Hello,

We equip tennis and golf clubs and sports laboratories, and fit each set to one named athlete. Some of these athletes are blind. We need a wearable coaching sleeve for the right arm. It senses the elbow, the forearm's twist and the wrist, and it buzzes and lights up at a joint that reaches a taught position. The coach leads the arm through a stroke and stores each position with one press. A sound confirms it.

The first athlete's arm measures about 290 mm round at 115 mm above the elbow, 235 mm at 90 mm below it and 167 mm at the wrist. Elbow to wrist is 284 mm. The set must follow the elbow from straight to 145°, the twist 80° each way and the wrist 70° each way, without holding the arm back. It must stay in place in strokes of 10 g and weigh no more than 300 g.

Clubs stock ordinary 9 V block batteries (IEC 6LR61), so it must run on one of those for four hours at 0.8 W on average. The battery is changed by hand. We load recorded strokes through our 5 V serial adapter, which has six pins at 2.54 mm pitch.

It is used on dry land, but people sweat. Whatever touches the skin is rinsed by hand after a session, and the electronics must come off first without tools. Expect a thumb's push of 50 N on the battery or the serial connection, and knocks of 30 N on anything else that stands out.

We expect to order 20 sets a year. You sew sports supports and build small electronics, so we understand that dedicated moulds are out of the question and that one person assembles each set by hand.

Kind regards

---

**What the arm asks for**

The wearer's muscles move all three joints, so the product only has to follow them, sense them and give cues. Three demands shape it:

- **Skin travel.** The skin over the elbow's point lies about 43 mm from the axis. From straight to 145° a sensor there slides 43 × 2.53 rad = 109 mm. Over the back of the wrist, at 23 mm, 70° makes 28 mm each way.
- **Inertia.** At 10 g, 100 g of electronics pull with 10 N and a 46 g battery with 4.5 N.
- **Energy.** 0.8 W for four hours is 3.2 Wh. The battery's six cells average about 7.2 V under load, so that takes 0.44 Ah.

**Two garments joined only by wire**

| Choice | Option | At these limits | Result |
|---|---|---|---|
| Body | Rigid links with encoders | Links of 20 × 2 mm aluminium, 434 mm in all, weigh 47 g before any hinge. Twist needs a ring round the forearm | Loses: hinges must be aligned to each arm |
| | One sleeve from elbow to wrist | 80° at a 26.5 mm radius shears the cloth by 37 mm | Loses: it drags on the twist and shifts the sensors |
| | Elbow sleeve and wrist wrap | About 128 mm of forearm stays bare | Chosen |
| Electronics | At the wrist | 0.1 kg × (0.284 m)² adds 0.008 kg m² about the elbow | Loses |
| | Above the elbow | Adds nothing about the elbow | Chosen |
| Elbow and wrist sensing | Inertial chips on every segment | Gravity gives no heading in a level stroke | Loses |
| | Resistive bend strips | Read the angle directly | Chosen |

Twist has no skin fold for a strip to follow. One inertial board on each garment measures it as a difference of roll. Gravity shows no roll while the forearm is vertical, so the firmware is then to compare the swing that both boards' gyros feel across the forearm.

**Letting the strips slide**

Each strip is fixed at its terminals, and its tip slides in a flat tube of two 0.5 mm stretch-nylon plies.

- **Elbow:** the strip is 150 mm long. With the sleeve made at a 13° bend, 106 mm lie before the joint and bending draws in 99 mm. Straightening takes 10 of the 15 mm spare. A 112 mm strip would have 68 mm before the joint, and its tip would reach the bend at about 104°.
- **Wrist:** the strip is 55 mm long, with 29 mm before the axis and 31 mm spare, against 28 mm of travel. A thumb loop keeps the fixed end on the hand.

No stitch may cross a tube. The loop panel, doubler and pouch are therefore sewn on before the elbow tube goes in, and nothing is sewn through the electronics pack.

**A pack that peels off for washing**

A curved nylon backing carries the board, battery holder, sounder and switch. About 30 cm² of hook tape under it grips the loop panel. At 7 N/cm² that bears 210 N in shear, against 10 N.

Each garment's leads end in a 12-way magnetic connector. Its socket has a closed face that can be rinsed, and its magnets hold 8 N against the pins' 3 N. To wash, lift off both plugs, open both keepers and peel the pack away with its harness.

**Cues and controls**

Each garment has two coin vibrators. The elbow's two work together, with one lamp. On the wrap, one vibrator and one lamp serve the wrist, and the other vibrator and a second lamp serve the twist alone: with shared cues nobody could tell which of the two had reached its position. The vibrators, 10 mm across, turn at 9,000 rpm, or 150 Hz. Their rotors are the only driven axes, each rated 0.07 mN m on its own plain bush. The motor is bought whole and has no external load. Can, tab and lead ends are cast in polyurethane against sweat.

The teach button stands 13 mm over the board. Its centre is 10 mm from the holder's side, which leaves room for a fingertip.

**Holding a battery without a strap**

The 6LR61 varies from 46.5 to 48.5 mm in length. An 8 mm foam block behind it is squeezed by 15 to 40% and keeps the battery on its snaps. At 85 kPa over a 21 × 10.5 mm tab it presses with about 18 N. The pull needed to lever the battery out is estimated at 22 N, still to be tested.

A 50 N thumb at the far end acts 23.5 mm beyond the front screw. That bends the holder's floor and rims with 1.2 N m, or about 27 MPa at the screw hole. Sintered PA12 breaks at about 45 MPa.

**Materials and processes at 20 a year**

| Pieces | Material | Process | What it asks of the shape |
|---|---|---|---|
| Sleeve | Nylon-faced neoprene, 3 mm | Three panels flatlocked, steamed on a printed last | Butted seams |
| Cuff, tab, tab band, patch | Neoprene, 2 or 3 mm | Cut flat | Must wrap from a flat sheet |
| Pockets, covers, pouch, tubes, trunk keeper | Nylon cloth or hook tape, 0.5 or 1 mm | Cut flat, sewn | Straight folds, flat hems |
| Loop and hook panels, doubler, closing hook tape | Nylon tape and cloth | Cut flat | One radius |
| Backing, holder, bracket | PA12 | Powder printing | Plate and side walls of 2 mm; 1.5 mm of wall round the backing's melted-in M2 inserts |
| Carrier and sensor boards | FR4 | Etched, drilled, soldered | 1.6 and 1 mm thick |
| Foam block | Polyurethane foam | Cut | Plain block |

Printing needs no mould, and it lets the backing grow its posts, switch upright and tie eye in one piece.

**Supply and wiring**

A 0.5 A resettable fuse sits on the battery's plus tag, ahead of every lead. The slide switch follows and is also the stop. A linear regulator gives 5 V for logic. A step-down gives 3 V for vibrators, lamps and inertial chips; four motors starting draw 4 × 120 mA = 0.48 A there. The converters and the inertial chips are not drawn.

The bought controller module carries the six-way serial socket. The adapter powers only the logic rail.

Twelve wires run to each sensor board; two of the wrist's are for the twist's vibrator and lamp. Every bundle is tied to the pack at one end and held by a keeper at the other, so a pull misses the solder joints. Standing loops give the elbow's bundles their slack.

**Assembly and service**

1. Flatlock, steam and bind the sleeve. Sew on loop panel, doubler and pouch.
2. With the sleeve inside out and the wrap flat, fit vibrators, pockets, strips and tubes. Bed the sensor boards in resin and stitch them down.
3. Build the pack: inserts, hook panel, patch, switch, board, sounder, holder.
4. On the arm, press on the pack, set on the plugs and adjust the slack through full movement.
5. Tilt in the battery and calibrate.

The battery lifts out by hand. Holder, board and sounder unscrew for repair; the first two also need their cable ties cut.

**Check against the brief**

The model that follows doesn't yet have the hood, sheaths, flaps, liners, button collar, carrier board's varnish and rerouted supply lead called for below. All hold up its release, and hood and sheaths any trial on an athlete.

| Target | Verdict |
|---|---|
| Fit to the arm | Met: the modelled arm is about 287, 233 and 167 mm round, against 290, 235 and 167, and the garments are 1.5 mm tighter in radius |
| Arm not held back | To be tested: 3 mm neoprene folds in the crook at 145° |
| Elbow 0 to 145° | To be tested: the strip keeps 7 mm when bent and 5 mm when straight, but the trunk's slack is set on the arm |
| Wrist 70° each way | To be tested with the liner: only 1 mm is left bending forward, and 0.5 mm of liner would take 0.5 × 1.22 rad = 0.6 mm of it |
| Twist 80° each way | To be tested, with the trunk's slack set on the arm; so is the drift while the forearm is held still and vertical |
| Stays put at 10 g | To be tested: sleeve friction is estimated at 25 N, against 0.19 kg × 98 m/s² = 19 N. The changes must add less than 65 g to the sleeve, as 0.255 kg already pull with 25 N. The wrap's share of 38 g pulls with 4 N; its grip and thumb loop have to be tested against that |
| 300 g | To be weighed with the changes, which may add 72 g to the estimated 228 g |
| Four hours at 0.8 W | To be tested: 0.44 of a nominal 0.55 Ah, but the 5 V regulator stops before the battery is empty, so a low-dropout type must be chosen |
| 9 V block, changed by hand | To be tested: an estimated 22 N levers the battery out |
| Buzz and light at the joint | Hardware met: elbow, wrist and twist each have a vibrator and a lamp of their own. The twist's vibrator sits 80° round the wrap from the wrist's, or about 35 mm; telling the buzzes apart has to be tested, and so has telling the wrist's lamp from the twist's, as both are red and stand 7 mm apart |
| Sound, one-press teaching | Hardware met with one button and a sounder; the firmware is not part of this design |
| Serial adapter | Met: six ways at 2.54 mm, but a supply lead arches over the socket and must be eased aside; its run must be changed before release |
| Sweat and hand rinsing | To be tested: garment electronics are potted, sealed or varnished |
| Electronics off without tools | Partly missed: pack, battery and harness come off by hand, but sensor boards, strips, vibrators and lamps stay on the garments. A thin liner under garments, sheaths and thumb loop must be all that touches the skin; the grip and the drag on the twist have to be tested with it |
| 50 N on the battery | Holder met at 27 MPa. Hooks to be tested: the thumb acts about 20 mm past the backing's edge and tips the pack with 1 N m |
| 50 N on the serial socket | Met: about 63 MPa in the board, beside a supporting post, where FR4 bears about 300 MPa |
| 30 N knocks | Partly missed: the sounder bracket (about 6 MPa) and the switch upright (11 MPa) hold a head-on knock, against 45 MPa. Sideways at their outer edges it makes about 25 MPa, and the notch at the upright's slot has still to be worked out. A sideways knock can also tip a plug off its 8 N magnets, and it bends the teach button's 3.5 mm stem to 30 × 9.5 / 4.2 = 68 MPa, about where acetal yields: a fixed collar must shield the button, and be tested. A hook-and-loop flap must hold each plug down. Its anchorage has to be worked out: 30 N at the plug's top tip it over the edge of the socket's flat face, 4.2 mm from the middle, and ask 30 × 5.6 / 4.2 − 5 = 35 N of it, and an upward pull peels hooks instead of shearing them |
| 20 a year, no moulds | Met: our own pieces are cut, etched or printed, and one person can sew, solder and screw them together |

One more weak spot must change:

- The pack stands about 45 mm off the sleeve, and the trunk arches further out, so both can snag. A smooth stretch hood must cover the pack but leave the switch and the teach button within reach and open by hand for battery and serial adapter, and elastic sheaths must hold the trunk and the elbow's loops to the arm and leave both garments' lamps in sight; their slack and drag have to be worked out.

Two limits remain:

- The pack's electronics are open to sweat and rain. The carrier board must be varnished, and the buyer must be asked whether the set is used in rain; until then this stays open.
- Each sleeve fits one arm size, as the brief asks for one named athlete.

design.py (build123d, millimetres) builds the pieces and their assembly, and ends with product, the parts list, where each made piece names the folder of its shop programs. Its other words: bodies: what moves as one, the first standing still; joins: how the copies of a body hold; joints: a tree, each at 0 in the pose drawn; cables: drawn only; order: each copy with the way it comes from, and how far; show: about six seconds of the product at work; stands: false if it is held, hung or bolted down; mounted: what a wall, door or bench holds; slings: cloth or cord fast to two bodies; bends: pressed aside as the other moves; in_place: wound, tied or threaded where it sits; yearly: how many are made in a year; spec: the ratings, loads, sizes and flows of such a product; drives: what moves each axis. Part 1 of 3:

FILE: design.py
"""Arm coaching sleeve: an elbow sleeve and a wrist wrap that sense the wearer's joints, and buzz and light up at a taught waypoint."""
import math

from build123d import *


# ---------------------------------------------------------------- the wearer's right arm
# Angles round the arm: 0 outward, 90 on top, 180 in the crook.
ELBOW_HEIGHT = 82.2
UPPER_YAW, UPPER_RISE = 8, 6.5
FORE_YAW, FORE_RISE = 21.5, 4.6
FOREARM = 284  # elbow to wrist
BACK_OF_HAND = 60
ELBOW_BALL, WRIST_BALL, JOINT_PLAY = 26, 22, 0.1
GRIP = 1.5  # the garments are this much tighter than the arm in radius: 25 N of friction holds the sleeve
UPPER_CROOK, FORE_CROOK = (-62, 74, 60), (42, 72, 44)  # hollows that let the elbow close: x, y, radius
ELBOW = Pos(0, 0, ELBOW_HEIGHT)
UPPER = ELBOW * Rot(0, 0, UPPER_YAW) * Rot(0, -UPPER_RISE, 0)
FORE = ELBOW * Rot(0, 0, FORE_YAW) * Rot(0, -FORE_RISE, 0)
WRIST = FORE * Pos(FOREARM, 0, 0) * Rot(90 - BACK_OF_HAND, 0, 0)
SHOULDER = -190
BARE_FOREARM = [(130, -4.5, 33), (162, -3, 29.5), (195, -1.5, 26.5)]  # along, up, radius
PALM = [(43, 1, 5, 27, 20), (60, 3, 11, 31, 15), (76, 4, 16, 32, 11), (88, 4, 19, 30, 8), (92, 4, 20, 26, 4)]  # x, y, z, half width, half height
FINGERS = [  # root, knuckle, tip, radius
    ((62, -17, 13), (100, -20, 22), (146, -22, 16), 7),
    ((66, -4, 15), (104, -4, 25), (148, -4, 18), 8),
    ((70, 11, 15), (110, 12, 23), (156, 13, 16), 8),
    ((70, 24, 14), (112, 28, 17), (150, 29, 10), 8),
    ((46, 10, 4), (74, 36, -8), (106, 42, -16), 9.5),
]

# ---------------------------------------------------------------- sleeve: an embossed outer panel and two plain ones in the crook, butted and flatlocked
LAMINATE = 3  # nylon-faced neoprene
SLEEVE_TOP, SLEEVE_END = -114, 88.5
SLEEVE_ROWS = [  # x, middle in y and z, outer radius
    (-195, -27, -22, 48), (-114, -16, -13, 47.5), (-90, -12.5, -11, 46.5), (-60, -8.5, -8.5, 45.5), (-30, -4.5, -4.5, 46.5),
    (0, 0, 0, 47), (30, 10, 3.5, 44.5), (60, 23, 6, 41), (100, 40, 9, 39.5),
]
CELL_LONG, CELL_ROUND, CELL_DEEP, CELL_COUNT = 4.5, 6.4, 0.4, 26  # embossed face: mm, degrees, mm, cells in a row
CELL_SHOULDERS = (0.25, 0.75)  # of a cell's length
SEAM_AT, SEAM_WIDE, SEAM_HIGH = 61, 10, 0.5  # long seam: degrees, degrees, mm
UNDER_SEAM_AT = SEAM_AT - CELL_COUNT * CELL_ROUND
CROOK_SEAM_X, CROOK_SEAM_HIGH = -19.5, 1.5
TAPE, BINDING, FOLD = 0.6, 9, 0.5  # stretch tape, its width as folded, and the corners of its fold
STITCHES, STITCH_ROWS, STITCH_DEEP = 72, (3, 6), 0.2  # a zigzag round each binding
POUCH_X, POUCH_AT, POUCH_L, POUCH_HIGH = -29.5, 3, 26, 12  # x, degrees, mm, mm
POUCH_HAT, POUCH_BENDS = (8.5, 13.5, 16.5), (1, 9, 9, 1)  # half widths: crown, foot, hem; inner radii
CLOTH, NYLON = 1, 0.5  # covers; pockets and channels

DOUBLER_AXIS = ELBOW * Pos(54, 20.5, 11) * Rot(0, 0, 24) * Rot(0, 1, 0)  # smooth cloth that takes the stitches of the elbow's board
DOUBLER_R, DOUBLER_AT, DOUBLER_CORNER = 36.4, 38, 2
DOUBLER_OUTLINE = [(-30, 0), (-24, 0), (19, 13), (27.5, 33), (35.5, 52), (-20, 52), (-37, 16), (-37, 7)]  # along, round; the binding's seam takes its front edge
DOUBLER_STITCHES, DOUBLER_HOLE = ((-20, 4), (12, 14), 6), 1  # first, last and count along its near edge

# ---------------------------------------------------------------- the pack's base: a backing under the patch, which hooks onto a loop panel on the sleeve
# The loop panel is sewn on before the strip's channel goes in, and nothing is sewn through the pack.
# 30 cm2 of hooks bear 210 N in shear and 3 N/cm2 in pull; the pack's 100 g in a stroke of 10 g ask 10 N and 1 N/cm2. It peels off by the patch's loose edge.
LOOP_R, LOOP_T, LOOP_AT, HOOKS_SUNK = 45.7, 1.5, -80, 0.4
LOOP_OUTLINE = [(-113, 0), (-40, 0), (-40, 45), (-51, 49), (-51, 72), (-72, 73), (-100, 76), (-111, 74)]  # along, round
HOOK_R = LOOP_R + LOOP_T - HOOKS_SUNK
BACKING_R, BACKING_LOW, BACKING_T, BACKING_AT = HOOK_R + NYLON, 0.8, 2, -65  # the sleeve's middle is BACKING_LOW under the arm's axis
BACKING_OUTLINE = [(-101, 0), (-42, 0), (-42, 32), (-51, 37), (-51, 63), (-72, 61), (-97, 65), (-101, 47)]  # along, round; inside the patch
BACKING_CORNER = 4
PATCH_R, PATCH_T, PATCH_AT = BACKING_R + BACKING_T, 2, -50  # below PATCH_AT the patch lifts off the sleeve
PATCH_OUTLINE = [(-113, -26), (-80, -37), (-38, -37), (-38, 23), (-49, 27), (-50, 54), (-71, 54), (-100, 59), (-108, 35)]  # along, round
PATCH_CORNER, HEM_IN, HEM_W, HEM_DEEP = 2, 3, 0.5, 0.3  # the hem's seam runs along the patch's three open edges
EYE_X, EYE_AT, EYE_BLOCK, EYE_TUNNEL, EYE_PLAY = -57, 3, (6.4, 6, 3), (3.2, 1.4), 0.3  # eye for the tie round the elbow's bundles
POST, POST_ROOM = 6, 7.5
UPRIGHT_SLOT = (9, 15)  # along, round
INSERT_D, INSERT_L, LEAD_IN = 3, 4, 0.3  # M2 heat-set insert

# ---------------------------------------------------------------- electronics; origin under the battery's foot, x along it, z outward
PACK = ELBOW * Location((-51, -75, -37), (123, 22, -4))
BOARD_TOP, BOARD_T = -12, 1.6
BOARD_OUTLINE = [(-31, -31), (44, -31), (44, -20), (27, -20), (27, 6), (0, 6), (0, 19), (-10, 19), (-10, -11), (-31, -11)]
BOARD_CORNER = 1
HOLDER_SCREWS = [(5, -5), (21, -5), (10.5, 9.5)]  # two through the board and one beside it
BRACKET_SCREWS = [(12.5, -27), (23.5, -27)]
POSTS, BOARD_SCREWS = HOLDER_SCREWS + BRACKET_SCREWS, HOLDER_SCREWS[:2] + BRACKET_SCREWS
BOARD_REST = (-15, -24)  # a plain post under the controller takes a push on the board's wing or its serial socket
M2_CLEAR, PITCH, PAD_HOLE = 2.4, 2.54, 1
MODULE_AT, MODULE_L, MODULE_W, MODULE_ROWS, MODULE_PINS, HEADER, SOCKET = (-9.5, -21), 33, 18, 15.24, 12, 2.5, 5  # Pro Mini module
BUS_FROM_A2, BUS_INBOARD = (1.27, 3.81), 2.92  # the Pro Mini's A4 and A5 lie off the grid, toward its serial end
BUTTON_AT = (38, -26)  # clear of holder, sounder and leads for a fingertip of 20
TACT_SWITCH_W = 6  # body, both ways
TACT_SWITCH_H = 13  # height of the button's top over the board
TACT_SWITCH_HB = 3.5  # height of the body over the board
TACT_SWITCH_BUTTON = 3.5  # button diameter
TACT_SWITCH_RIM = 13  # height of the button's round part; below H if a square head for a cap stands on it
TACT_SWITCH_SQ = 0.0  # side of the square head, 0 if none
TACT_SWITCH_PX = 6.5  # terminals apart along x, middle of hole or pad
TACT_SWITCH_PY = 4.5  # terminals apart along y
TACT_SWITCH_LEG = 0.7  # terminal width
TACT_SWITCH_PIN = 3.5  # terminal length below the board's top, 0 for surface mount
TACT_SWITCH_SPAN = 7  # width over the terminals


def grid(x, y, across, up, pitch=PITCH):
    return [(x + pitch * i, y + pitch * j) for j in range(up) for i in range(across)]


def among(pads):
    return tuple((pads[0][k] + pads[-1][k]) / 2 for k in (0, 1))


SUPPLY_PADS, SOUNDER_PADS = grid(-28.8, -17, 1, 2), grid(-28.8, -28, 1, 2)
TRUNK_PADS = grid(-7.8, -8.5, 2, 6)
ELBOW_PADS = grid(-7.8, 9, 2, 4)
BRANCH_PADS = grid(25.2, -3.5, 1, 4)
MODULE_PADS = [(MODULE_AT[0] + PITCH * (i - 5), MODULE_AT[1] + side * MODULE_ROWS / 2) for side in (-1, 1) for i in range(MODULE_PINS)]
BUS_PADS = [(MODULE_AT[0] - back, MODULE_AT[1] + MODULE_ROWS / 2 - BUS_INBOARD) for back in BUS_FROM_A2]
BUTTON_PADS = [(BUTTON_AT[0] + i * TACT_SWITCH_PX / 2, BUTTON_AT[1] + j * TACT_SWITCH_PY / 2) for j in (1, -1) for i in (-1, 1)]

BATTERY_BLOCK_BARE_W = 26.5  # width, at most
BATTERY_BLOCK_BARE_D = 17.5  # depth, at most
BATTERY_BLOCK_BARE_H = 48.5  # height over the terminals, at most
BATTERY_BLOCK_BARE_CASE = 46.2  # height of the case
BATTERY_BLOCK_BARE_PITCH = 12.7  # from terminal to terminal
BATTERY_BLOCK_BARE_STUD = 5.8  # plus terminal, the round stud
BATTERY_BLOCK_BARE_SOCKET = 8.6  # minus terminal, across its corners
BATTERY_L, BATTERY_W, BATTERY_D = BATTERY_BLOCK_BARE_H, BATTERY_BLOCK_BARE_W, BATTERY_BLOCK_BARE_D  # IEC 6LR61
SNAP_D, SNAP_HIGH, SNAP_TIGHT = 7.6, 2, 0.04  # miniature snap, IEC 60086-2
BAY_W, BAY_END, BAY_FOOT = BATTERY_W + 1, BATTERY_L + 1.5, -4.8
FLOOR, WALL, RIM, CHEEK_FROM, END_HIGH, TAB_W, TAB_HIGH, TAB_T = 3.5, 2, 2, 24, 16, 21, 10.5, 2.5
RIM_STEP = (9, 0.8)  # raised foot end of each rim: length, height
ANCHOR_Y, ANCHOR_SLOT = 12.1, (2, 3)  # slot in the floor for the trunk's anchor tie
HEAD_SUNK = 1
# Firm foam, 85 kPa at 15 %: the shortest 6LR61 (46.5) squeezes it by 15 %, the longest by 40 %. Over the tab it presses with 18 N or more,
# so that at a friction of 0.6 the battery levers out of its snaps at 22 N; a stroke of 10 g pulls 4.5 N.
PACKER_T, PACKER_DENT = 8, 0.6  # the tab sinks into its back
FUSE_D, FUSE_T, FUSE_Z, FUSE_PITCH, FUSE_WIRE = 7.9, 3, 7.5, 5.1, 0.5  # resettable fuse on the plus tag
TERMINAL_BEAD = (-1.5, 12.5, 19, 3.8)  # over tags and fuse: from and to in z, width, thickness
RIVET_D = 2
SOLDER_TAG_HOLE = 2.2  # screw hole
SOLDER_TAG_RING = 4.2  # ring's outside diameter
SOLDER_TAG_T = 0.3  # sheet thickness
SOLDER_TAG_BEND = 3  # from the screw to the bend
SOLDER_TAG_TAIL = 6  # from the bend to the tail's end
SOLDER_TAG_WIDE = 2.2  # tail width
SOLDER_TAG_EYE = 1  # wire eye
SOLDER_TAG_ANGLE = 0  # the tail's rise from flat
TAG_EYE = SOLDER_TAG_BEND + SOLDER_TAG_TAIL - SOLDER_TAG_WIDE / 2

SWITCH = PACK * Pos(-22.5, 17.5, -22) * Rot(0, -90, 0)  # x along its travel, z toward the slider
SWITCH_L, SWITCH_W, SWITCH_D, SWITCH_EARS, SWITCH_HOLES, EAR_T = 14, 7, 8, 23, 19, 0.5
SLIDER, SLIDE, LUG_L, LUG_PITCH, LUG_ROWS = 3, 3, 5, 4.5, 3.5
UPRIGHT_T, UPRIGHT_W, UPRIGHT_TOP, UPRIGHT_PAST, PILOT = 7, 11.5, 3, 3, 1.7

SOUNDER_D, SOUNDER_H, SOUNDER_EARS, SOUNDER_HOLES, SOUNDER_EAR_W, SOUNDER_EAR_T = 23, 11, 35, 29, 6, 1.2
SOUNDER_TILT = 36
SOUNDER = PACK * Pos(15, -42, -6) * Rot(SOUNDER_TILT, 0, 0)
BRACKET_T, BRACKET_FOOT, BRACKET_STEM = 3.4, (-24, -31), (9.5, 26.5)  # the foot: thickness, y and x
SEAT, SEAT_DEEP = (7.5, -3), 6  # the sounder's seat, across its base

# ---------------------------------------------------------------- wrist wrap
CUFF_R, CUFF_FROM, CUFF_TO, CUFF_GAP = 28, 224, 312, 1
TAB_FROM, TAB_TO, TAB_ROOT, TAB_STRAIGHT, TAB_EDGE = 238, 302, 39, 14, 8.5
GAP_AT = -math.degrees(CUFF_GAP / 2 / (CUFF_R - LAMINATE / 2))
HOOK_ALONG, HOOK_ROUND, HOOK_AT = 42, 15, -3  # 44 N in shear against the wrap's 8 N
WIRE_HOLE = 6.6  # under the wrist board, and plugged by its bed
THUMB_W, THUMB_T = 8, 1  # the thumb loop keeps the wrap's front edge, and with it the strip's fixed end, on the hand
THUMB_LOOP = [  # from the wrist's middle: a point of the tape, and the way its outer face looks
    ((20, 19, 22), (0, 6, 7)), ((29, 20, 21), (0, 6, 7)), ((41, 27, 16), (-3, 8, 5)), ((53, 33, 11), (-3, 8, 4)), ((63, 32, 7), (2, 4, 8)), ((68, 26, 3), (6, -3, 7)),
    ((67, 20, -1), (8, -5, 1)), ((60, 15, -9), (6, -4, -7)), ((45, 13, -19), (5, 0, -9)), ((30, 11, -27), (1, 4, -9)), ((20, 11, -27), (0, 4, -9)),
]
KEEPER_X, KEEPER_AT, KEEPER_W, KEEPER_HIGH, KEEPER_HAT, KEEPER_BENDS = 281, 122, 10, 5.5, (3, 4.5, 14), (0.5, 2.5, 2.5, 0.5)  # hook tape that pins the trunk to the wrap

# ---------------------------------------------------------------- sensors, vibrators and lamps
MOTOR_D, MOTOR_H, MOTOR_SHEET, MOTOR_PIN, MOTOR_TAB = 10, 2.7, 0.2, 0.7, 7.5
ELBOW_MOTORS_X, ELBOW_MOTORS_AT = -70, (45, 100)
WRIST_MOTORS_X, WRIST_MOTORS_AT = 251, (235, 315)
POCKET_L, POCKET_HAT = 22, (6, 8.5, 13)  # half widths: crown, foot, hem
MOTOR_SKIN, MOTOR_BEAD = 0.6, (10, 5, 2.8)  # compound all round the can; over the lead tab: length, width, height
MOTOR_LEADS = (6.5, 0.8, 1)  # where they end on the tab: along, to either side, up
LEAD_WAVES, LEAD_SWING = (38, -50, 6), 16  # across the elbow they lie in waves that open as the sleeve stretches: from, to, half waves; degrees round the arm
POTTED_H = MOTOR_H + 2 * MOTOR_SKIN
STRIP_W, STRIP_T, STRIP_TAB, ELBOW_STRIP, WRIST_STRIP = 6.4, 0.5, 4, 150, 55
STRIP_BEAD, STRIP_SKIN = (11, 8), 0.2  # seals tabs and wire ends: length and width; its cover on either side
# Each strip is fixed at its terminals, and its tip slides in a flat tube of two equal plies, which stretches with the garment. The outer ply lies
# over the binding and the lining's stitches, and the tube ends open at the garment's edge, so that the tip meets no step and no seam.
# Elbow, 43 from the axis: straightening takes 10 of the 15 to spare, and bending to 145 degrees 99 of the 106 that lie before the bend.
# Wrist, 23 from the axis: 70 degrees back take 28 of the 31 to spare, and 70 forward 28 of the 29 that lie before the bend.
CHANNEL_W, CHANNEL_RADIUS, CHANNEL_DEEP, ELBOW_SPARE, PLY = 16, 90, 2, 15, NYLON + STRIP_T
CHANNEL_HEADING, CHANNEL_RISE, CHANNEL_LEGS, CHANNEL_TURNS = 10, 6, (53, 64, 52), (-4.5, 21.5)  # degrees, degrees, mm, degrees
WRIST_STRIP_FROM, WRIST_CHANNEL = 310, (CUFF_FROM, CUFF_TO)  # terminals at the hand's end
SENSOR_L, SENSOR_W, SENSOR_T, SENSOR_PITCH, SENSOR_HOLE = 32, 16, 1, 2.2, 0.8
SENSOR_STITCHES, SENSOR_STITCH_HOLE, BED = grid(-14, -6, 1, 2, 12) + grid(14, -6, 1, 2, 12), 1.2, 1.6  # sewn down at its corners, on a bed of compound
# Sealed connector, 2 x 6 ways: flat gold contacts, moulded into the socket, meet spring pins in the plug. Two pairs of bar magnets of opposite poles
# key it, and hold with 8 N against the pins' 3 N.
SOCKET_X, SOCKET_PITCH, SOCKET_PIN, SOCKET_BODY, SOCKET_CORNER, CONTACT = 9, 2, 0.5, (9, 14, 2.6), 1.5, (1.4, 0.6)
MAGNET, MAGNET_PITCH = (2, 12, 2), 6.2  # epoxy-coated against sweat
PLUG_H, PLUG_SKIRT, PLUG_WALL, PLUG_PLAY, PLUG_PIN, PLUG_CAVITY, PLUG_ROWS = 5.6, 1.5, 0.6, 0.1, (1, 2.2), 1.4, (4.3, 2.8)  # rows: heights of the wires
PLUG_COLLAR, PLUG_COLLAR_AT = (1.5, 0.6), 0.8  # it anchors each pin's barrel in the plastic
PLUG_W = SOCKET_BODY[0] + 2 * (PLUG_PLAY + PLUG_WALL)
SENSOR_PADS = grid(SOCKET_X - SOCKET_PITCH / 2, -2.5 * SOCKET_PITCH, 2, 6, SOCKET_PITCH)
LOCAL_PADS = grid(-11.2, 3.2, 3, 2, SENSOR_PITCH)
LAMP_AT, LAMP_D, LAMP_FLANGE, LAMP_SEAT, LAMP_H = (-9.5, -3), 4.8, 5.8, 1.2, 4.8
TWIST_LAMP_AT = (-2.5, -3)  # fitted on the wrist's board only
LAMP_PADS = [pad for x, y in (LAMP_AT, TWIST_LAMP_AT) for pad in grid(x - PITCH / 2, y, 2, 1)]
COVER_X, COVER_L, COVER_HAT = -7, 21, (8.8, 11, 15)
COVER_LAMPS = [(x - COVER_X, y) for x, y in (LAMP_AT, TWIST_LAMP_AT)]
ELBOW_SENSOR_X, ELBOW_SENSOR_AT, ELBOW_SENSOR_R = 7, 92, DOUBLER_R + CLOTH  # along and round the doubler
ELBOW_KEEPER_AT, STRAP_W, STRAP_T, STRAP_LAP = 118, 8, 1, 6  # hook-and-loop tie round the elbow's bundles, ahead of their plug
WRIST_SENSOR_X, WRIST_SENSOR_AT = 254, 172

# ---------------------------------------------------------------- harness
WIRE, LEAD, FINE, SUPPLY = 1.3, 1.2, 0.8, 1.6  # 26, 28, 32 and 24 AWG over the insulation
WRAP_WIRE, WRAP_TURNS, WRAP_TAIL, LEAN = 1.4, 3, 3, 0.5
THICK, THIN, LOOSE = 6, 4.2, 1.25  # across the trunk and the other bundles; their spread between ties
BEAD_HIGH, BEAD_PAST, JOINT_D, JOINT_HIGH = 2.5, 1.5, 1.7, 1.2  # staking compound, and the solder joints in it
TIE_SMALL, TIE_LARGE = (2.5, 1, 5, 4.7, 3.6), (4.8, 1.3, 8, 7.9, 5.6)  # strap width and thickness; head length, width and height


# ================================================================ places and outlines
def point(place, x=0, y=0, z=0):
    return (place * Pos(x, y, z)).position


def way(place, x=0, y=0, z=0):
    return (point(place, x, y, z) - place.position).normalized()


def around(limb, along, angle, radius=0):
    """A place on a limb: x along it, y round it, z outward."""
    return limb * Rot(90 - angle, 0, 0) * Pos(along, 0, radius)


def row(x):
    """The sleeve's middle and radius at x, on a smooth curve through its rows."""
    k = max(0, min(len(SLEEVE_ROWS) - 2, sum(r[0] <= x for r in SLEEVE_ROWS) - 1))
    a, b, c, d = (SLEEVE_ROWS[min(max(i, 0), len(SLEEVE_ROWS) - 1)] for i in range(k - 1, k + 3))
    step = c[0] - b[0]
    t = (x - b[0]) / step
    bow = lambda i: (1 - t) * (c[i] - a[i]) / (c[0] - a[0]) - t * (d[i] - b[i]) / (d[0] - b[0])
    return [b[i] + t * t * (3 - 2 * t) * (c[i] - b[i]) + step * t * (1 - t) * bow(i) for i in (1, 2, 3)]


def skin(x, angle, lift=0):
    """The point that lies lift above the sleeve's outer face."""
    c, s = math.cos(math.radians(angle)), math.sin(math.radians(angle))
    y, z, r = row(x)
    dy, dz, dr = (q - p for p, q in zip(row(x - 0.5), row(x + 0.5)))
    r += lift * math.hypot(1, dr - dy * c + dz * s)
    return Vector(x, y - r * c, z + r * s)


def on_sleeve(x, angle, lift=0):
    """A place on the sleeve: x along it, z outward."""
    along, across = skin(x + 1, angle) - skin(x - 1, angle), skin(x, angle + 1) - skin(x, angle - 1)
    return Location(Plane(skin(x, angle, lift), along, along.cross(across)))


ROUND = range(-90, 270, 15)


def hoop(points):
    return Face(Wire([Edge.make_spline(points, periodic=True, parameters=list(range(len(points) + 1)))]))


def ring(x, lift):
    return hoop([skin(x, angle, lift) for angle in ROUND])


def oval(place, half_width, half_height):
    return hoop([point(place, 0, -half_width * math.cos(math.radians(a)), half_height * math.sin(math.radians(a))) for a in ROUND])


def spaced(start, end, steps):
    return [start + (end - start) * k / steps for k in range(steps + 1)]


def sleeve_section(x, lift, cell_row=None, groove=False):
    """The outer panel with its row of cells, the long seam with its two rows of stitches, and the plain panel of the crook with its short seam."""
    free = SLEEVE_TOP + BINDING <= x <= SLEEVE_END - BINDING
    embossed = free and cell_row is not None
    steps = CELL_COUNT // 2 if cell_row is None else 2 * CELL_COUNT
    sunk = [embossed and 0 < j < steps and (groove or (j + cell_row) % 2 == 0) for j in range(steps + 1)]
    outer = [skin(x, a, lift - CELL_DEEP * low) for a, low in zip(spaced(UNDER_SEAM_AT, SEAM_AT, steps), sunk)]
    thread = SEAM_HIGH * free - STITCH_DEEP * (embossed and groove)
    seam = [skin(x, a, lift + high) for a, high in zip(spaced(SEAM_AT, SEAM_AT + SEAM_WIDE, 4), (0, thread, thread * 0.6, thread, 0))]
    ridge = CROOK_SEAM_HIGH * max(0, 1 - abs(x - CROOK_SEAM_X) / CELL_LONG)
    inner = [skin(x, a, lift + ridge * (0 < j < 12)) for j, a in enumerate(spaced(SEAM_AT + SEAM_WIDE, UNDER_SEAM_AT + 360, 12))]
    return Face(Wire([Edge.make_spline(line, parameters=list(range(len(line)))) for line in (outer, seam, inner)]))


def sleeve_sections(lift, past=0, shoulders=()):
    """A groove to each row of cells, and its shoulders; without shoulders the face is plain, as it is under the bindings."""
    rows = round((SLEEVE_END - SLEEVE_TOP) / CELL_LONG) + past
    places = [(k, part) for k in range(-past, rows) for part in (0, *shoulders)] + [(rows, 0)]
    return [sleeve_section(SLEEVE_TOP + (k + part) * CELL_LONG, lift, k if shoulders else None, part == 0) for k, part in places]


def stitch_row(x, lift, deep, stagger=0):
    return hoop([skin(x, 180 * k / STITCHES - 90, lift - deep * ((k + stagger) % 2)) for k in range(2 * STITCHES)])


def sleeve_band(edge, end, outer, inner, bevel, stitched=True):
    """A short length of tube that follows the sleeve between two lifts, bevelled at its edge, with two rows of stitches in its face."""
    way_in = math.copysign(1, end - edge)
    step = way_in * bevel
    seams = [(edge + way_in * (at + outer + side), outer, STITCH_DEEP * stitched * (side == 0), k) for k, at in enumerate(STITCH_ROWS) for side in (-1, 0, 1)]
    face = [(edge, outer - bevel, 0), (edge + step, outer, 0), *seams, (end, outer, 0)]
    with BuildPart() as band:
        loft([stitch_row(*section) for section in face], ruled=True, clean=False)
        loft([ring(edge - step, inner + 2 * bevel)] + [ring(x, inner) for x in spaced(edge + step, end + step, 2)], ruled=True, clean=False, mode=Mode.SUBTRACT)
    return band.part


def folded(corners, thickness, radius, beside=0):
    """The section of a sheet whose middle runs through corners, or beside them to the left, with an inner radius at each bend."""
    radii = radius if isinstance(radius, tuple) else [radius] * (len(corners) - 2)
    with BuildLine() as middle:
        FilletPolyline(*corners, radius=[r + thickness / 2 for r in radii])
    sides = []
    for side in (beside + thickness / 2, beside - thickness / 2):
        off = lambda edge, t: edge @ t + (edge % t).rotate(Axis.Z, 90) * side
        sides.append([Edge.make_line(off(e, 0), off(e, 1)) if e.geom_type == GeomType.LINE else Edge.make_three_point_arc(*(off(e, t) for t in (0, 0.5, 1))) for e in middle.wire().order_edges()])
    return Face(Wire([*sides[0], *sides[1], Edge.make_line(sides[0][0] @ 0, sides[1][0] @ 0), Edge.make_line(sides[0][-1] @ 1, sides[1][-1] @ 1)]))


def hat(widths, high, thickness, curve):
    """Corners of a pocket's section. Its hems lie on a garment of radius curve, which is negative on the skin side."""
    crown, foot, hem = widths
    ground = lambda y: math.copysign(math.sqrt((curve + thickness / 2) ** 2 - y * y), curve) - curve
    half = [(crown, high + thickness / 2), (foot, ground(foot)), (hem, ground(hem))]
    return [(-y, z) for y, z in half[::-1]] + half


def rounded_flat(corners, radius):
    with BuildSketch() as flat:
        Polygon(*corners, align=None)
        fillet(flat.vertices(), radius)
    return flat.face()


def wrapped(flat, radius, thickness, layer=None):
    """A flat panel laid round the x axis from the top toward +y; what lies at y < 0 stays straight. layer: only what lies between two lifts from its middle."""
    middle = radius + thickness / 2

    def laid(p, lift):
        turn = max(p.Y, 0) / middle
        return Vector(p.X, (middle + lift) * math.sin(turn) + min(p.Y, 0), (middle + lift) * math.cos(turn))

    box = flat.bounding_box()
    ends = [Vector(box.min.X - 1, y) for y in (box.min.Y - 1, 0, box.max.Y / 2, box.max.Y + 1)]
    faces = [[laid(p, lift) for p in ends] for lift in layer or (-thickness / 2, thickness / 2)]
    section = [edge for a, b, c, d in faces for edge in (Edge.make_line(a, b), Edge.make_three_point_arc(b, c, d))]
    section += [Edge.make_line(faces[0][k], faces[1][k]) for k in (0, 3)]
    sheet = Solid.extrude(Face(Wire(section)), (box.size.X + 2, 0, 0))
    knife = Shell([Face.make_surface_from_curves(*(Edge.make_spline([laid(edge @ t, lift) for t in spaced(0, 1, 10)], parameters=list(range(11))) for lift in (-thickness, thickness))) for edge in flat.outer_wire().edges()])
    return min(Compound(sheet.split(knife, keep=Keep.ALL)).solids(), key=lambda s: s.bounding_box().size.X)


def bore_places(places, hole):
    with Locations(*places):
        Cylinder(hole / 2, 4 * LAMINATE, mode=Mode.SUBTRACT)


ON_Z = (Align.CENTER, Align.CENTER, Align.MIN)
UNDER_Z = (Align.CENTER, Align.CENTER, Align.MAX)
INWARD = Rot(180, 0, 0)
UNDER_PACK = UPPER * Pos(0, 0, -BACKING_LOW)
LOOP, BACKING, PATCH = (around(UNDER_PACK, 0, angle) for angle in (LOOP_AT, BACKING_AT, PATCH_AT))
EYE = around(UNDER_PACK, EYE_X, EYE_AT, PATCH_R + PATCH_T)
DOUBLER = around(DOUBLER_AXIS, 0, DOUBLER_AT)
POUCH = ELBOW * on_sleeve(POUCH_X, POUCH_AT)
CHANNEL = ELBOW * Pos(skin(SLEEVE_TOP + TAPE, 0, -LAMINATE - CHANNEL_DEEP)) * Rot(0, -CHANNEL_RISE, 0) * Rot(0, 0, CHANNEL_HEADING)
OUTER_PLY = CHANNEL * Pos(Vector(0, -PLY).rotate(Axis.Z, CHANNEL_TURNS[0] + CHANNEL_TURNS[1] / 2))
CUFF = around(FORE, CUFF_FROM, 0)
TAB = around(FORE, (TAB_FROM + TAB_TO) / 2, TAB_ROOT) * Rot(0, 0, 180)
ELBOW_SENSOR = around(DOUBLER_AXIS, ELBOW_SENSOR_X, ELBOW_SENSOR_AT, ELBOW_SENSOR_R + BED)
WRIST_SENSOR = around(FORE, WRIST_SENSOR_X, WRIST_SENSOR_AT, CUFF_R + BED)
SENSORS = [ELBOW_SENSOR, WRIST_SENSOR]
PLUGS = [place * Pos(SOCKET_X, 0, SENSOR_T + SOCKET_BODY[2]) for place in SENSORS]  # the mating face
KEEPER = around(FORE, KEEPER_X, KEEPER_AT, CUFF_R) * Rot(0, 0, 90)
ELBOW_KEEPER = ELBOW * on_sleeve(SLEEVE_END - BINDING / 2, ELBOW_KEEPER_AT, TAPE) * Rot(0, 0, 90)
POCKETS = [ELBOW * on_sleeve(ELBOW_MOTORS_X, angle, -LAMINATE) * INWARD for angle in ELBOW_MOTORS_AT]
POCKETS += [around(FORE, WRIST_MOTORS_X, angle, CUFF_R - LAMINATE) * Rot(0, 180, 0) for angle in WRIST_MOTORS_AT]
MOTORS = [place * Pos(0, 0, MOTOR_SKIN) for place in POCKETS]
WRIST_CHANNEL_R = math.sqrt((CUFF_R - LAMINATE) ** 2 - (CHANNEL_W / 2) ** 2) - PLY
WRIST_TABS = around(FORE, WRIST_STRIP_FROM - STRIP_TAB, BACK_OF_HAND, WRIST_CHANNEL_R) * Rot(0, 0, 180)
SNAPS = [PACK * Pos(BAY_END, side * BATTERY_BLOCK_BARE_PITCH / 2, BATTERY_D / 2) * Rot(0, -90, 0) for side in (-1, 1)]  # plus, minus; z toward the battery
TAGS = [snap * Pos(0, 0, -WALL) * Rot(0, 180, 0) for snap in SNAPS]
END_WALL = PACK * Pos(BAY_END + WALL, 0, 0) * Rot(90, 90, 0)  # x across the battery, y up the wall, z away from it


# ================================================================ the wearer's arm
def crook(x, y, radius):
    with Locations((x, y, 0)):
        Cylinder(radius, 4 * radius, mode=Mode.SUBTRACT)


def make_upper_arm():
    with BuildPart() as arm:
        loft([ring(x, GRIP - LAMINATE) for x in spaced(SHOULDER, -40, 10)])
        loft([ring(-40, GRIP - LAMINATE), oval(Pos(-16, -2, -2), 17, 17)])
        crook(*UPPER_CROOK)
        Sphere(ELBOW_BALL, rotation=(0, 90, 0))
    return arm.part


def make_forearm():
    limb, wrist = ELBOW.inverse() * FORE, CUFF_R - LAMINATE + GRIP
    with BuildPart() as arm:
        bare = [oval(limb * Pos(along, 0, up), r, r) for along, up, r in BARE_FOREARM + [(CUFF_FROM - 1, 0, wrist)]]
        loft([ring(x, GRIP - LAMINATE) for x in spaced(45, SLEEVE_END + 5, 4)])
        loft([ring(SLEEVE_END + 5, GRIP - LAMINATE), *bare])
        loft([oval(limb * Pos(17, 0, 0), 18, 18), ring(45, GRIP - LAMINATE)])
        crook(*FORE_CROOK)
        Sphere(ELBOW_BALL + JOINT_PLAY, rotation=(0, 90, 0), mode=Mode.SUBTRACT)
    return arm.part


def make_wrist():
    start, r = CUFF_FROM - 1 + JOINT_PLAY - FOREARM, CUFF_R - LAMINATE + GRIP
    with BuildPart() as wrist:
        with BuildSketch():
            Polygon((start, 0), (-12, 0), (-12, 16), (-16, r), (start, r), align=None)
            Circle(WRIST_BALL)
            split(bisect_by=Plane.XZ, keep=Keep.BOTTOM)
        revolve(axis=Axis.X)
    return wrist.part


def make_hand():
    heel, r = CUFF_TO - FOREARM + 2, CUFF_R - LAMINATE + GRIP
    with BuildPart() as hand:
        loft([oval(Pos(x, 0, 0), r, r) for x in (9, heel)])
        loft([oval(Pos(x, y, z), w, h) for x, y, z, w, h in [(heel, 0, 0, r, r), *PALM]])
        for root, knuckle, tip, thick in FINGERS:
            bone = Edge.make_spline([root, knuckle, tip])
            taper = [(0, 1), (0.25, 1.05), (0.5, 1), (0.75, 0.9), (0.9, 0.8), (0.97, 0.6), (1, 0.25)]
            loft([oval(Location(Plane(bone @ t, bone % t, (bone % t).cross(Vector(0, 1, 0)))), thick * f, thick * f) for t, f in taper])
        Sphere(WRIST_BALL + JOINT_PLAY, rotation=(0, 90, 0), mode=Mode.SUBTRACT)
    return hand.part


# ================================================================ sleeve
def make_sleeve():
    with BuildPart() as sleeve:
        loft(sleeve_sections(0, shoulders=CELL_SHOULDERS), ruled=True, clean=False)
        loft(sleeve_sections(-LAMINATE, past=1), ruled=True, clean=False, mode=Mode.SUBTRACT)
    return sleeve.part


def binding(edge, inward):
    """Tape folded over the sleeve's edge."""
    with BuildPart() as tape:
        add(sleeve_band(edge - inward * TAPE, edge + inward * BINDING, TAPE, -LAMINATE - TAPE, FOLD + TAPE / 2))
        add(sleeve_band(edge, edge + inward * (BINDING + 1), 0, -LAMINATE, FOLD, stitched=False), mode=Mode.SUBTRACT)
    return tape.part


def make_upper_binding():
    return binding(SLEEVE_TOP, 1)


def make_lower_binding():
    return binding(SLEEVE_END, -1)


def pouch_corners():
    return hat(POUCH_HAT, POUCH_HIGH, CLOTH, row(POUCH_X)[2])


def make_pouch():
    with BuildPart() as pouch:
        extrude(Plane.YZ * folded(pouch_corners(), CLOTH, POUCH_BENDS), POUCH_L / 2, both=True)
    return pouch.part


def laid_at(x, y, middle):
    """Where a point of a flat panel lies once the panel is wrapped to the radius middle."""
    return Rot(-math.degrees(max(y, 0) / middle), 0, 0) * Pos(x, min(y, 0), middle)


def through_patch(x, y):
    """Where a post of the backing passes the patch, in the flat."""
    middle = PATCH_R + PATCH_T / 2
    line = [point(PATCH.inverse() * PACK, x, y, z) for z in spaced(-45, BOARD_TOP, 165)]
    p = min(line, key=lambda q: abs((math.hypot(q.Y, q.Z) if q.Y > 0 else q.Z) - middle))
    return round(p.X, 1), round(middle * math.atan2(p.Y, p.Z) if p.Y > 0 else p.Y, 1)


def post_holes():
    return [through_patch(*post) for post in (*POSTS, BOARD_REST)]


def upright_slot():
    middle = point(PACK.inverse() * SWITCH, 0, UPRIGHT_TOP - UPRIGHT_W / 2, -UPRIGHT_T / 2)
    return through_patch(middle.X, middle.Y)


def eye_slot():
    """Its place in the flat, and its size."""
    return (EYE_X, math.radians(EYE_AT - PATCH_AT) * (PATCH_R + PATCH_T / 2)), [size + 2 * EYE_PLAY for size in EYE_BLOCK[:2]]


def patch_flat():
    return rounded_flat(PATCH_OUTLINE, PATCH_CORNER)


def hem_line():
    """The corners of the hem's seam: along the patch's upper, rear and lower edge."""
    edge = [Vector(corner) for corner in PATCH_OUTLINE[5:] + PATCH_OUTLINE[:4]]
    inward = [(b - a).normalized().rotate(Axis.Z, 90) for a, b in zip(edge, edge[1:])]
    return [corner + (a + b) * HEM_IN / (1 + a.dot(b)) for corner, a, b in zip(edge[1:], inward, inward[1:])]


def make_patch():
    middle, (eye, eye_size) = PATCH_R + PATCH_T / 2, eye_slot()
    with BuildPart() as patch:
        add(wrapped(patch_flat(), PATCH_R, PATCH_T))
        add(wrapped(folded(hem_line(), HEM_W, HEM_W), PATCH_R, PATCH_T, (PATCH_T / 2 - HEM_DEEP, PATCH_T / 2 + HEM_DEEP)), mode=Mode.SUBTRACT)
        bore_places([laid_at(*spot, middle) for spot in post_holes()], POST_ROOM)
        for spot, size in ((upright_slot(), UPRIGHT_SLOT), (eye, eye_size)):
            with Locations(laid_at(*spot, middle)):
                Box(*size, 3 * PATCH_T, mode=Mode.SUBTRACT)
    return patch.part


def loop_flat():
    return rounded_flat(LOOP_OUTLINE, PATCH_CORNER)


def make_loop_panel():
    with BuildPart() as panel:
        add(wrapped(loop_flat(), LOOP_R, LOOP_T))
    return panel.part


def hook_flat():
    """The backing's outline, at the tape's own radius."""
    share = (HOOK_R + NYLON / 2) / (BACKING_R + BACKING_T / 2)
    return rounded_flat([(x, y * share) for x, y in BACKING_OUTLINE], BACKING_CORNER)


def make_hook_panel():
    with BuildPart() as panel:
        add(wrapped(hook_flat(), HOOK_R, NYLON))
    return panel.part


def doubler_flat():
    return rounded_flat(DOUBLER_OUTLINE, DOUBLER_CORNER)


def doubler_stitches():
    first, last, count = DOUBLER_STITCHES
    return list(zip(*(spaced(a, b, count - 1) for a, b in zip(first, last))))


def make_doubler():
    with BuildPart() as cloth:
        add(wrapped(doubler_flat(), DOUBLER_R, CLOTH))
        bore_places([laid_at(*spot, DOUBLER_R + CLOTH / 2) for spot in doubler_stitches()], DOUBLER_HOLE)
    return cloth.part


def make_elbow_keeper():
    with BuildPart() as strap:  # sewn down along its underside, drawn tight round both bundles and hooked onto itself
        with BuildSketch(Plane.YZ):
            with Locations((0, STRAP_T + THIN / 2)):
                SlotOverall(2 * (THIN + STRAP_T), THIN + 2 * STRAP_T)
                SlotOverall(2 * THIN, THIN, mode=Mode.SUBTRACT)
            with Locations((0, THIN + 2 * STRAP_T)):
                Rectangle(STRAP_LAP, 2 * STRAP_T)
        extrude(amount=STRAP_W / 2, both=True)
    return strap.part


def elbow_pocket_corners():
    return hat(POCKET_HAT, POTTED_H, NYLON, LAMINATE - row(ELBOW_MOTORS_X)[2])


def wrist_pocket_corners():
    return hat(POCKET_HAT, POTTED_H, NYLON, LAMINATE - CUFF_R)


def pocket(corners):
    with BuildPart() as cloth:
        extrude(Plane.YZ * folded(corners, NYLON, NYLON), POCKET_L / 2, both=True)
    return cloth.part


def make_elbow_pocket():
    return pocket(elbow_pocket_corners())


def make_wrist_pocket():
    return pocket(wrist_pocket_corners())


def cover_corners(curve):
    return hat(COVER_HAT, BED + SENSOR_T + LAMP_SEAT, CLOTH, curve)


def cover(curve, count=1):
    with BuildPart() as cloth:
        extrude(Plane.YZ * folded(cover_corners(curve), CLOTH, CLOTH), COVER_L / 2, both=True)
        bore_places(COVER_LAMPS[:count], LAMP_D)
    return cloth.part


def make_elbow_cover():
    return cover(ELBOW_SENSOR_R)


def make_wrist_cover():
    return cover(CUFF_R, 2)


def channel_corners(start=0, length=sum(CHANNEL_LEGS)):
    """The corners of a length of the line that runs inside the sleeve, over the point of the elbow."""
    legs = [CHANNEL_LEGS[0] - start, CHANNEL_LEGS[1], start + length - sum(CHANNEL_LEGS[:2])]
    corners = [Vector(start, 0)]
    for k, leg in enumerate(legs):
        corners.append(corners[-1] + Vector(leg, 0).rotate(Axis.Z, sum(CHANNEL_TURNS[:k])))
    return corners


def strip_corners():
    return channel_corners(ELBOW_SPARE, ELBOW_STRIP - STRIP_TAB)


def elbow_tabs():
    """Where the elbow strip's film ends, from the channel: x back along the film, z toward the sleeve."""
    *_, bend, end = strip_corners()
    back = (bend - end).normalized()
    return Location(Plane(end, back, back.rotate(Axis.Z, 90))) * Pos(0, 0, NYLON / 2)


def solder_tabs():
    with GridLocations(0, PITCH, 1, 2):
        Box(2 * STRIP_TAB, 1, STRIP_T, align=ON_Z)


def make_elbow_channel():
    with BuildPart() as cloth:
        extrude(folded(channel_corners(), NYLON, CHANNEL_RADIUS), CHANNEL_W / 2, both=True)
    return cloth.part


def make_elbow_strip():
    with BuildPart() as strip:
        extrude(folded(strip_corners(), STRIP_T, CHANNEL_RADIUS, -(NYLON + STRIP_T) / 2), STRIP_W / 2, both=True)
        fillet(strip.faces().sort_by(Axis.X)[0].edges().filter_by(Axis.Y), STRIP_W / 2 - 0.2)  # round tip
        with Locations(elbow_tabs()):
            solder_tabs()
    return strip.part


# ================================================================ wrist wrap
def cuff_hole():
    """Along and round the cuff's middle, under the wrist board's own leads."""
    x, y = among(LOCAL_PADS)
    return WRIST_SENSOR_X + x - CUFF_FROM, WRIST_SENSOR_AT + math.degrees(y / CUFF_R)


def make_cuff():
    along, angle = cuff_hole()
    with BuildPart() as cuff:
        with BuildSketch(Plane.YZ):
            Circle(CUFF_R)
            Circle(CUFF_R - LAMINATE, mode=Mode.SUBTRACT)
            with Locations((-CUFF_GAP / 2, CUFF_R)):
                Rectangle(CUFF_GAP, CUFF_R, mode=Mode.SUBTRACT)  # the opening under the tab
        extrude(amount=CUFF_TO - CUFF_FROM)
        bore_places([Rot(-angle, 0, 0) * Pos(along, 0, CUFF_R)], WIRE_HOLE)
    return cuff.part


def cuff_edge(deep):
    """The rim of the cuff that its binding wraps; the opening lies toward +x."""
    with BuildPart() as rim:
        with BuildSketch():
            Circle(CUFF_R)
            Circle(CUFF_R - LAMINATE, mode=Mode.SUBTRACT)
            Rectangle(2 * CUFF_R, CUFF_GAP + 2 * TAPE, align=(Align.MIN, Align.CENTER), mode=Mode.SUBTRACT)
        extrude(amount=-deep)
    return rim.part


def make_cuff_binding():
    with BuildPart() as tape:
        with BuildSketch(Plane.XZ):
            with Locations((CUFF_R - LAMINATE / 2, TAPE)):
                Rectangle(LAMINATE + 2 * TAPE, BINDING + TAPE, align=(Align.CENTER, Align.MAX))
        revolve(axis=Axis.Z)
        fillet(tape.faces().sort_by(Axis.Z)[-1].edges(), TAPE)
        add(cuff_edge(BINDING), mode=Mode.SUBTRACT)
        Box(2 * CUFF_R, CUFF_GAP, 3 * BINDING, align=(Align.MIN, Align.CENTER, Align.CENTER), mode=Mode.SUBTRACT)  # it opens with the cuff
    return tape.part


def tongue(radius):
    with BuildSketch() as flat:
        with BuildLine():
            Polyline((-radius, TAB_STRAIGHT), (-radius, 0), (radius, 0), (radius, TAB_STRAIGHT))
            CenterArc((0, TAB_STRAIGHT), radius, 0, 180)
        make_face()
    return flat.face()


def tab_flat():
    return tongue((TAB_TO - TAB_FROM) / 2 - TAB_EDGE)


def tab_binding_flat():
    with BuildSketch() as flat:
        add(tongue((TAB_TO - TAB_FROM) / 2))
        add(tab_flat(), mode=Mode.SUBTRACT)
    return flat.face()


def make_tab():
    with BuildPart() as tab:
        add(wrapped(tab_flat(), CUFF_R, LAMINATE))
    return tab.part


def make_tab_binding():
    with BuildPart() as band:  # a cut band sewn to the edge in place of folded tape
        add(wrapped(tab_binding_flat(), CUFF_R, LAMINATE))
    return band.part


def make_hook_tape():
    with BuildPart() as tape:
        with BuildSketch(Plane.XZ):
            with Locations((0, CUFF_R)):
                Rectangle(HOOK_ALONG, NYLON)
        revolve(axis=Axis((0, 0, 0), (-1, 0, 0)), revolution_arc=math.degrees(HOOK_ROUND / CUFF_R))
    return tape.part


def make_wrist_channel():
    with BuildPart() as cloth:
        Box(WRIST_CHANNEL[1] - WRIST_CHANNEL[0], CHANNEL_W, NYLON, align=(Align.MIN, Align.CENTER, Align.MAX))
    return cloth.part


def make_wrist_strip():
    with BuildPart() as strip:
        Box(WRIST_STRIP - STRIP_TAB, STRIP_W, STRIP_T, align=(Align.MIN, Align.CENTER, Align.MIN))
        fillet(strip.edges().filter_by(Axis.Z).group_by(Axis.X)[-1], STRIP_W / 2 - 0.2)  # round tip
        solder_tabs()
    return strip.part


def make_thumb_loop():
    path = Edge.make_spline([spot for spot, _ in THUMB_LOOP])
    with BuildPart() as tape:
        for spot, outward in THUMB_LOOP:
            along = path.tangent_at(Vector(spot))
            with BuildSketch(Plane(spot, along.cross(Vector(outward)), along)):
                Rectangle(THUMB_W, THUMB_T)
        loft()
    return tape.part


def keeper_corners():
    crown, foot, hem = KEEPER_HAT
    half = [(crown, KEEPER_HIGH + NYLON / 2), (foot, NYLON / 4), (hem, NYLON / 4)]
    return [(-y, z) for y, z in half[::-1]] + half


def make_keeper():
    with BuildPart() as tape:
        extrude(Plane.YZ * folded(keeper_corners(), NYLON, KEEPER_BENDS), KEEPER_W / 2, both=True)
    return tape.part


# ================================================================ electronics
def backing_flat():
    return rounded_flat(BACKING_OUTLINE, BACKING_CORNER)


def make_backing():
    arm, plate, under = PACK.inverse() * UNDER_PACK, PACK.inverse() * BACKING, BOARD_TOP - BOARD_T
    with BuildPart() as backing:
        add(plate * wrapped(backing_flat(), BACKING_R, BACKING_T))
        with Locations(PACK.inverse() * EYE):
            long, wide, high = EYE_BLOCK
            with Locations((0, 0, high)):
                Box(long, wide, high + PATCH_T + BACKING_T / 2, align=UNDER_Z)
            Box(EYE_TUNNEL[0], 2 * wide, EYE_TUNNEL[1], align=ON_Z, mode=Mode.SUBTRACT)
        with Locations(*[(x, y, under) for x, y in (*POSTS, BOARD_REST)]):
            Cylinder(POST / 2, 20, align=UNDER_Z)
        with Locations(*[(x, y, under) for x, y in POSTS]):
            Cylinder(INSERT_D / 2, INSERT_L + 1.5, align=UNDER_Z, mode=Mode.SUBTRACT)
            Cone(INSERT_D / 2, INSERT_D / 2 + LEAD_IN, LEAD_IN, align=UNDER_Z, mode=Mode.SUBTRACT)
        with BuildSketch(Plane(PACK.inverse() * SWITCH)):  # upright for the switch
            with Locations((SWITCH_HOLES / 2 + UPRIGHT_PAST, UPRIGHT_TOP)):
                RectangleRounded(2 * SWITCH_HOLES + UPRIGHT_PAST, UPRIGHT_W, 2, align=Align.MAX)
            Rectangle(SWITCH_L + 0.6, SWITCH_W + 0.6, mode=Mode.SUBTRACT)
            with GridLocations(SWITCH_HOLES, 0, 2, 1):
                Circle(PILOT / 2, mode=Mode.SUBTRACT)
        extrude(amount=-UPRIGHT_T)
        with Locations(arm * Rot(0, 90, 0)):
            Cylinder(BACKING_R, 300, mode=Mode.SUBTRACT)
    return backing.part


def make_carrier_board():
    with BuildPart() as board:
        with BuildSketch() as outline:
            Polygon(*BOARD_OUTLINE, align=None)
            fillet(outline.vertices(), BOARD_CORNER)
        extrude(amount=BOARD_T)
        bore_places(BOARD_SCREWS, M2_CLEAR)
        bore_places(SUPPLY_PADS + SOUNDER_PADS + TRUNK_PADS + ELBOW_PADS + BRANCH_PADS + MODULE_PADS + BUS_PADS + BUTTON_PADS, PAD_HOLE)
    return board.part


def make_sensor_board():
    with BuildPart() as board:
        with BuildSketch():
            RectangleRounded(SENSOR_L, SENSOR_W, BOARD_CORNER)
        extrude(amount=SENSOR_T)
        bore_places(SENSOR_PADS + LOCAL_PADS + LAMP_PADS, SENSOR_HOLE)
        bore_places(SENSOR_STITCHES, SENSOR_STITCH_HOLE)
    return board.part


def connector_outline(past=0):
    wide, long, _ = SOCKET_BODY
    RectangleRounded(wide + 2 * past, long + 2 * past, SOCKET_CORNER + past)


def magnet_pockets(bottom):
    with Locations((0, 0, bottom)), GridLocations(MAGNET_PITCH, 0, 2, 1):
        Box(*MAGNET, align=ON_Z, mode=Mode.SUBTRACT)


def make_socket():
    high = SOCKET_BODY[2]
    with BuildPart() as socket:  # contacts and magnets are moulded in flush, so that its face is closed and flat
        with BuildSketch():
            connector_outline()
        extrude(amount=high)
        chamfer(socket.faces().sort_by(Axis.Z)[-1].edges(), LEAD_IN)
        magnet_pockets(high - MAGNET[2])
        with Locations((0, 0, high)), GridLocations(SOCKET_PITCH, SOCKET_PITCH, 2, 6):
            Cylinder(SOCKET_PIN / 2, high, align=UNDER_Z, mode=Mode.SUBTRACT)
            Cylinder(CONTACT[0] / 2, CONTACT[1], align=UNDER_Z, mode=Mode.SUBTRACT)
    return socket.part

def make_socket_pin():
    high = SOCKET_BODY[2]
    with BuildPart() as pin:  # its tail is clipped short under the board
        with Locations((0, 0, high)):
            Cylinder(CONTACT[0] / 2, CONTACT[1], align=UNDER_Z)
            Cylinder(SOCKET_PIN / 2, high + SENSOR_T + SOCKET_PIN, align=UNDER_Z)
    return pin.part


def make_magnet():
    with BuildPart() as magnet:
        Box(*MAGNET, align=ON_Z)
    return magnet.part


def plug_ways():
    """Each way's place on the plug's face, and the height of its wire; the far row's wires pass over the near row's."""
    return [(x - SOCKET_X, y, PLUG_ROWS[x > SOCKET_X]) for x, y in SENSOR_PADS]


def make_plug():
    with BuildPart() as plug:  # the wires leave at its side, and are potted in its hood
        with BuildSketch(Plane.XY.offset(-PLUG_SKIRT)):
            connector_outline(PLUG_PLAY + PLUG_WALL)
        extrude(amount=PLUG_SKIRT + PLUG_H)
        fillet(plug.faces().sort_by(Axis.Z)[-1].edges(), 0.5)
        with BuildSketch():  # the skirt locates it on the socket
            connector_outline(PLUG_PLAY)
        extrude(amount=-PLUG_SKIRT, mode=Mode.SUBTRACT)
        magnet_pockets(0)
        for x, y, z in plug_ways():
            with Locations((x, y)):
                Cylinder(PLUG_PIN[0] / 2, z, align=ON_Z, mode=Mode.SUBTRACT)
            with Locations((x, y, PLUG_COLLAR_AT)):
                Cylinder(PLUG_COLLAR[0] / 2, PLUG_COLLAR[1], align=ON_Z, mode=Mode.SUBTRACT)
            with Locations(Pos(x - PLUG_CAVITY / 2, y, z) * Rot(0, 90, 0)):
                Cylinder(PLUG_CAVITY / 2, PLUG_W, align=ON_Z, mode=Mode.SUBTRACT)
    return plug.part


def spring_pin(length):
    with BuildPart() as pin:
        Cylinder(PLUG_PIN[0] / 2, length, align=ON_Z)
        chamfer(pin.faces().sort_by(Axis.Z)[0].edges(), 0.2)
        with Locations((0, 0, PLUG_COLLAR_AT)):
            Cylinder(PLUG_COLLAR[0] / 2, PLUG_COLLAR[1], align=ON_Z)
    return pin.part


def make_plug_pin():
    return spring_pin(PLUG_PIN[1])


def make_plug_long_pin():
    """The far row's tails reach up to the upper row of wires."""
    return spring_pin(PLUG_PIN[1] + PLUG_ROWS[0] - PLUG_ROWS[1])


def make_controller():
    with BuildPart() as module:
        with Locations((*MODULE_AT, HEADER)):
            Box(MODULE_L, MODULE_W, 0.8, align=ON_Z)
            with Locations(Pos(2, 0, 0.8) * Rot(0, 0, 45)):
                Box(7, 7, 1, align=ON_Z)  # processor
            with Locations((12.5, 0, 0.8)):
                Box(3.5, 6, 1.8, align=ON_Z)  # reset button
            with Locations((-6 * PITCH, 0, 0.8)):  # serial socket, for loading a recorded stroke
                Box(PITCH - 0.1, 6 * PITCH, SOCKET, align=ON_Z)
                with Locations((0, 0, SOCKET)), GridLocations(0, PITCH, 1, 6):
                    Box(0.8, 0.8, SOCKET - 1, align=UNDER_Z, mode=Mode.SUBTRACT)
        with Locations(*MODULE_PADS, *BUS_PADS):
            Box(PITCH, 2.4, HEADER, align=ON_Z)
            with Locations((0, 0, -BOARD_T - 1)):
                Box(0.6, 0.6, BOARD_T + HEADER + 2.6, align=ON_Z)
    return module.part


def make_holder():
    start, end, wide = BAY_FOOT - TAB_T, BAY_END + WALL, BAY_W + 2 * WALL
    step = [(start + RIM_STEP[0], RIM), (start + RIM_STEP[0] - RIM_STEP[1], RIM + RIM_STEP[1]), (start, RIM + RIM_STEP[1])]
    with BuildPart() as holder:
        with BuildSketch(Plane.XZ):
            Polygon((start, -FLOOR), (end, -FLOOR), (end, END_HIGH), (BAY_END, END_HIGH), (CHEEK_FROM, RIM), *step, align=None)
        extrude(amount=wide / 2, both=True)
        with Locations((BAY_END, 0, 0)):  # bay for an IEC 6LR61 battery
            Box(BAY_END - start, BAY_W, END_HIGH, align=(Align.MAX, Align.CENTER, Align.MIN), mode=Mode.SUBTRACT)
        with BuildSketch(Plane.YZ.offset(start)) as tab:
            Rectangle(TAB_W, TAB_HIGH, align=(Align.CENTER, Align.MIN))
            fillet(tab.vertices().group_by(Axis.Y)[-1], 1.5)
        extrude(amount=TAB_T)
        chamfer(holder.faces().filter_by(Plane.XY).filter_by(lambda f: abs(f.center().Z - TAB_HIGH) < 0.01).edges().sort_by(Axis.X)[-1], 0.6)
        for foot in HOLDER_SCREWS:
            with Locations((*foot, -FLOOR)):
                Cone(POST / 2 - 0.25, POST / 2 + 0.5, -BOARD_TOP - FLOOR + (0 if foot in BOARD_SCREWS else BOARD_T), align=UNDER_Z)
        with Locations((BAY_FOOT, ANCHOR_Y, 0)):
            Box(*ANCHOR_SLOT, FLOOR, align=(Align.MIN, Align.CENTER, Align.MAX), mode=Mode.SUBTRACT)
        with Locations(*[(x, y, -HEAD_SUNK) for x, y in HOLDER_SCREWS]):
            CounterSinkHole(M2_CLEAR / 2, 2.25, counter_sink_angle=90)
            Cylinder(2.25, HEAD_SUNK, align=ON_Z, mode=Mode.SUBTRACT)
        with Locations(*[PACK.inverse() * snap for snap in SNAPS]):
            Cylinder(RIVET_D / 2 + 0.1, 3 * WALL, mode=Mode.SUBTRACT)
    return holder.part


def make_packer():
    with BuildPart() as packer:  # squeezed between the tab and the battery's foot, it keeps the battery on its snaps and in its bay
        with BuildSketch():
            RectangleRounded(BATTERY_D - 0.5, BATTERY_W - 0.5, 1.5)
        extrude(amount=PACKER_T)
    return packer.part


def make_battery_block_bare_battery():
    with BuildPart() as battery:
        with Locations((0, 0, BATTERY_BLOCK_BARE_CASE / 2)):
            Box(BATTERY_BLOCK_BARE_W, BATTERY_BLOCK_BARE_D, BATTERY_BLOCK_BARE_CASE)
        fillet(battery.edges().filter_by(Axis.Z), 2.2)
        chamfer(battery.faces().sort_by(Axis.Z)[-1].edges(), 0.5)  # the case is rolled in at both ends
        chamfer(battery.faces().sort_by(Axis.Z)[0].edges(), 0.5)
        with Locations((-BATTERY_BLOCK_BARE_W / 2, 0, 0)):
            Box(0.4, 0.6, BATTERY_BLOCK_BARE_CASE, align=ON_Z, mode=Mode.SUBTRACT)  # the jacket's seam
    return battery.part


def make_battery_block_bare_terminals():
    high = BATTERY_BLOCK_BARE_H - BATTERY_BLOCK_BARE_CASE
    with BuildPart() as terminals:
        with Locations((BATTERY_BLOCK_BARE_PITCH / 2, 0, BATTERY_BLOCK_BARE_CASE + high / 2)):
            Cylinder(BATTERY_BLOCK_BARE_STUD / 2 - 0.25, high)  # plus: a stud with a neck
        with Locations((BATTERY_BLOCK_BARE_PITCH / 2, 0, BATTERY_BLOCK_BARE_H - 0.6)):
            Cylinder(BATTERY_BLOCK_BARE_STUD / 2, 1.2)
        with BuildSketch(Plane.XY.offset(BATTERY_BLOCK_BARE_CASE)):
            with Locations((-BATTERY_BLOCK_BARE_PITCH / 2, 0)):
                RegularPolygon(BATTERY_BLOCK_BARE_SOCKET / 2, 6)  # minus: a split socket, six-sided
                Circle(BATTERY_BLOCK_BARE_STUD / 2 + 0.1, mode=Mode.SUBTRACT)
        extrude(amount=high)
    return terminals.part


def snap_base():
    """The foot of a snap contact, with its own eyelet rolled over the solder tag behind the wall."""
    Cylinder(SNAP_D / 2, BAY_END - BATTERY_L, align=ON_Z)
    Cylinder(RIVET_D / 2, WALL + SOLDER_TAG_T, align=UNDER_Z)
    with Locations((0, 0, -WALL - SOLDER_TAG_T)):
        Cylinder(RIVET_D / 2 + 0.6, 0.4, align=UNDER_Z)
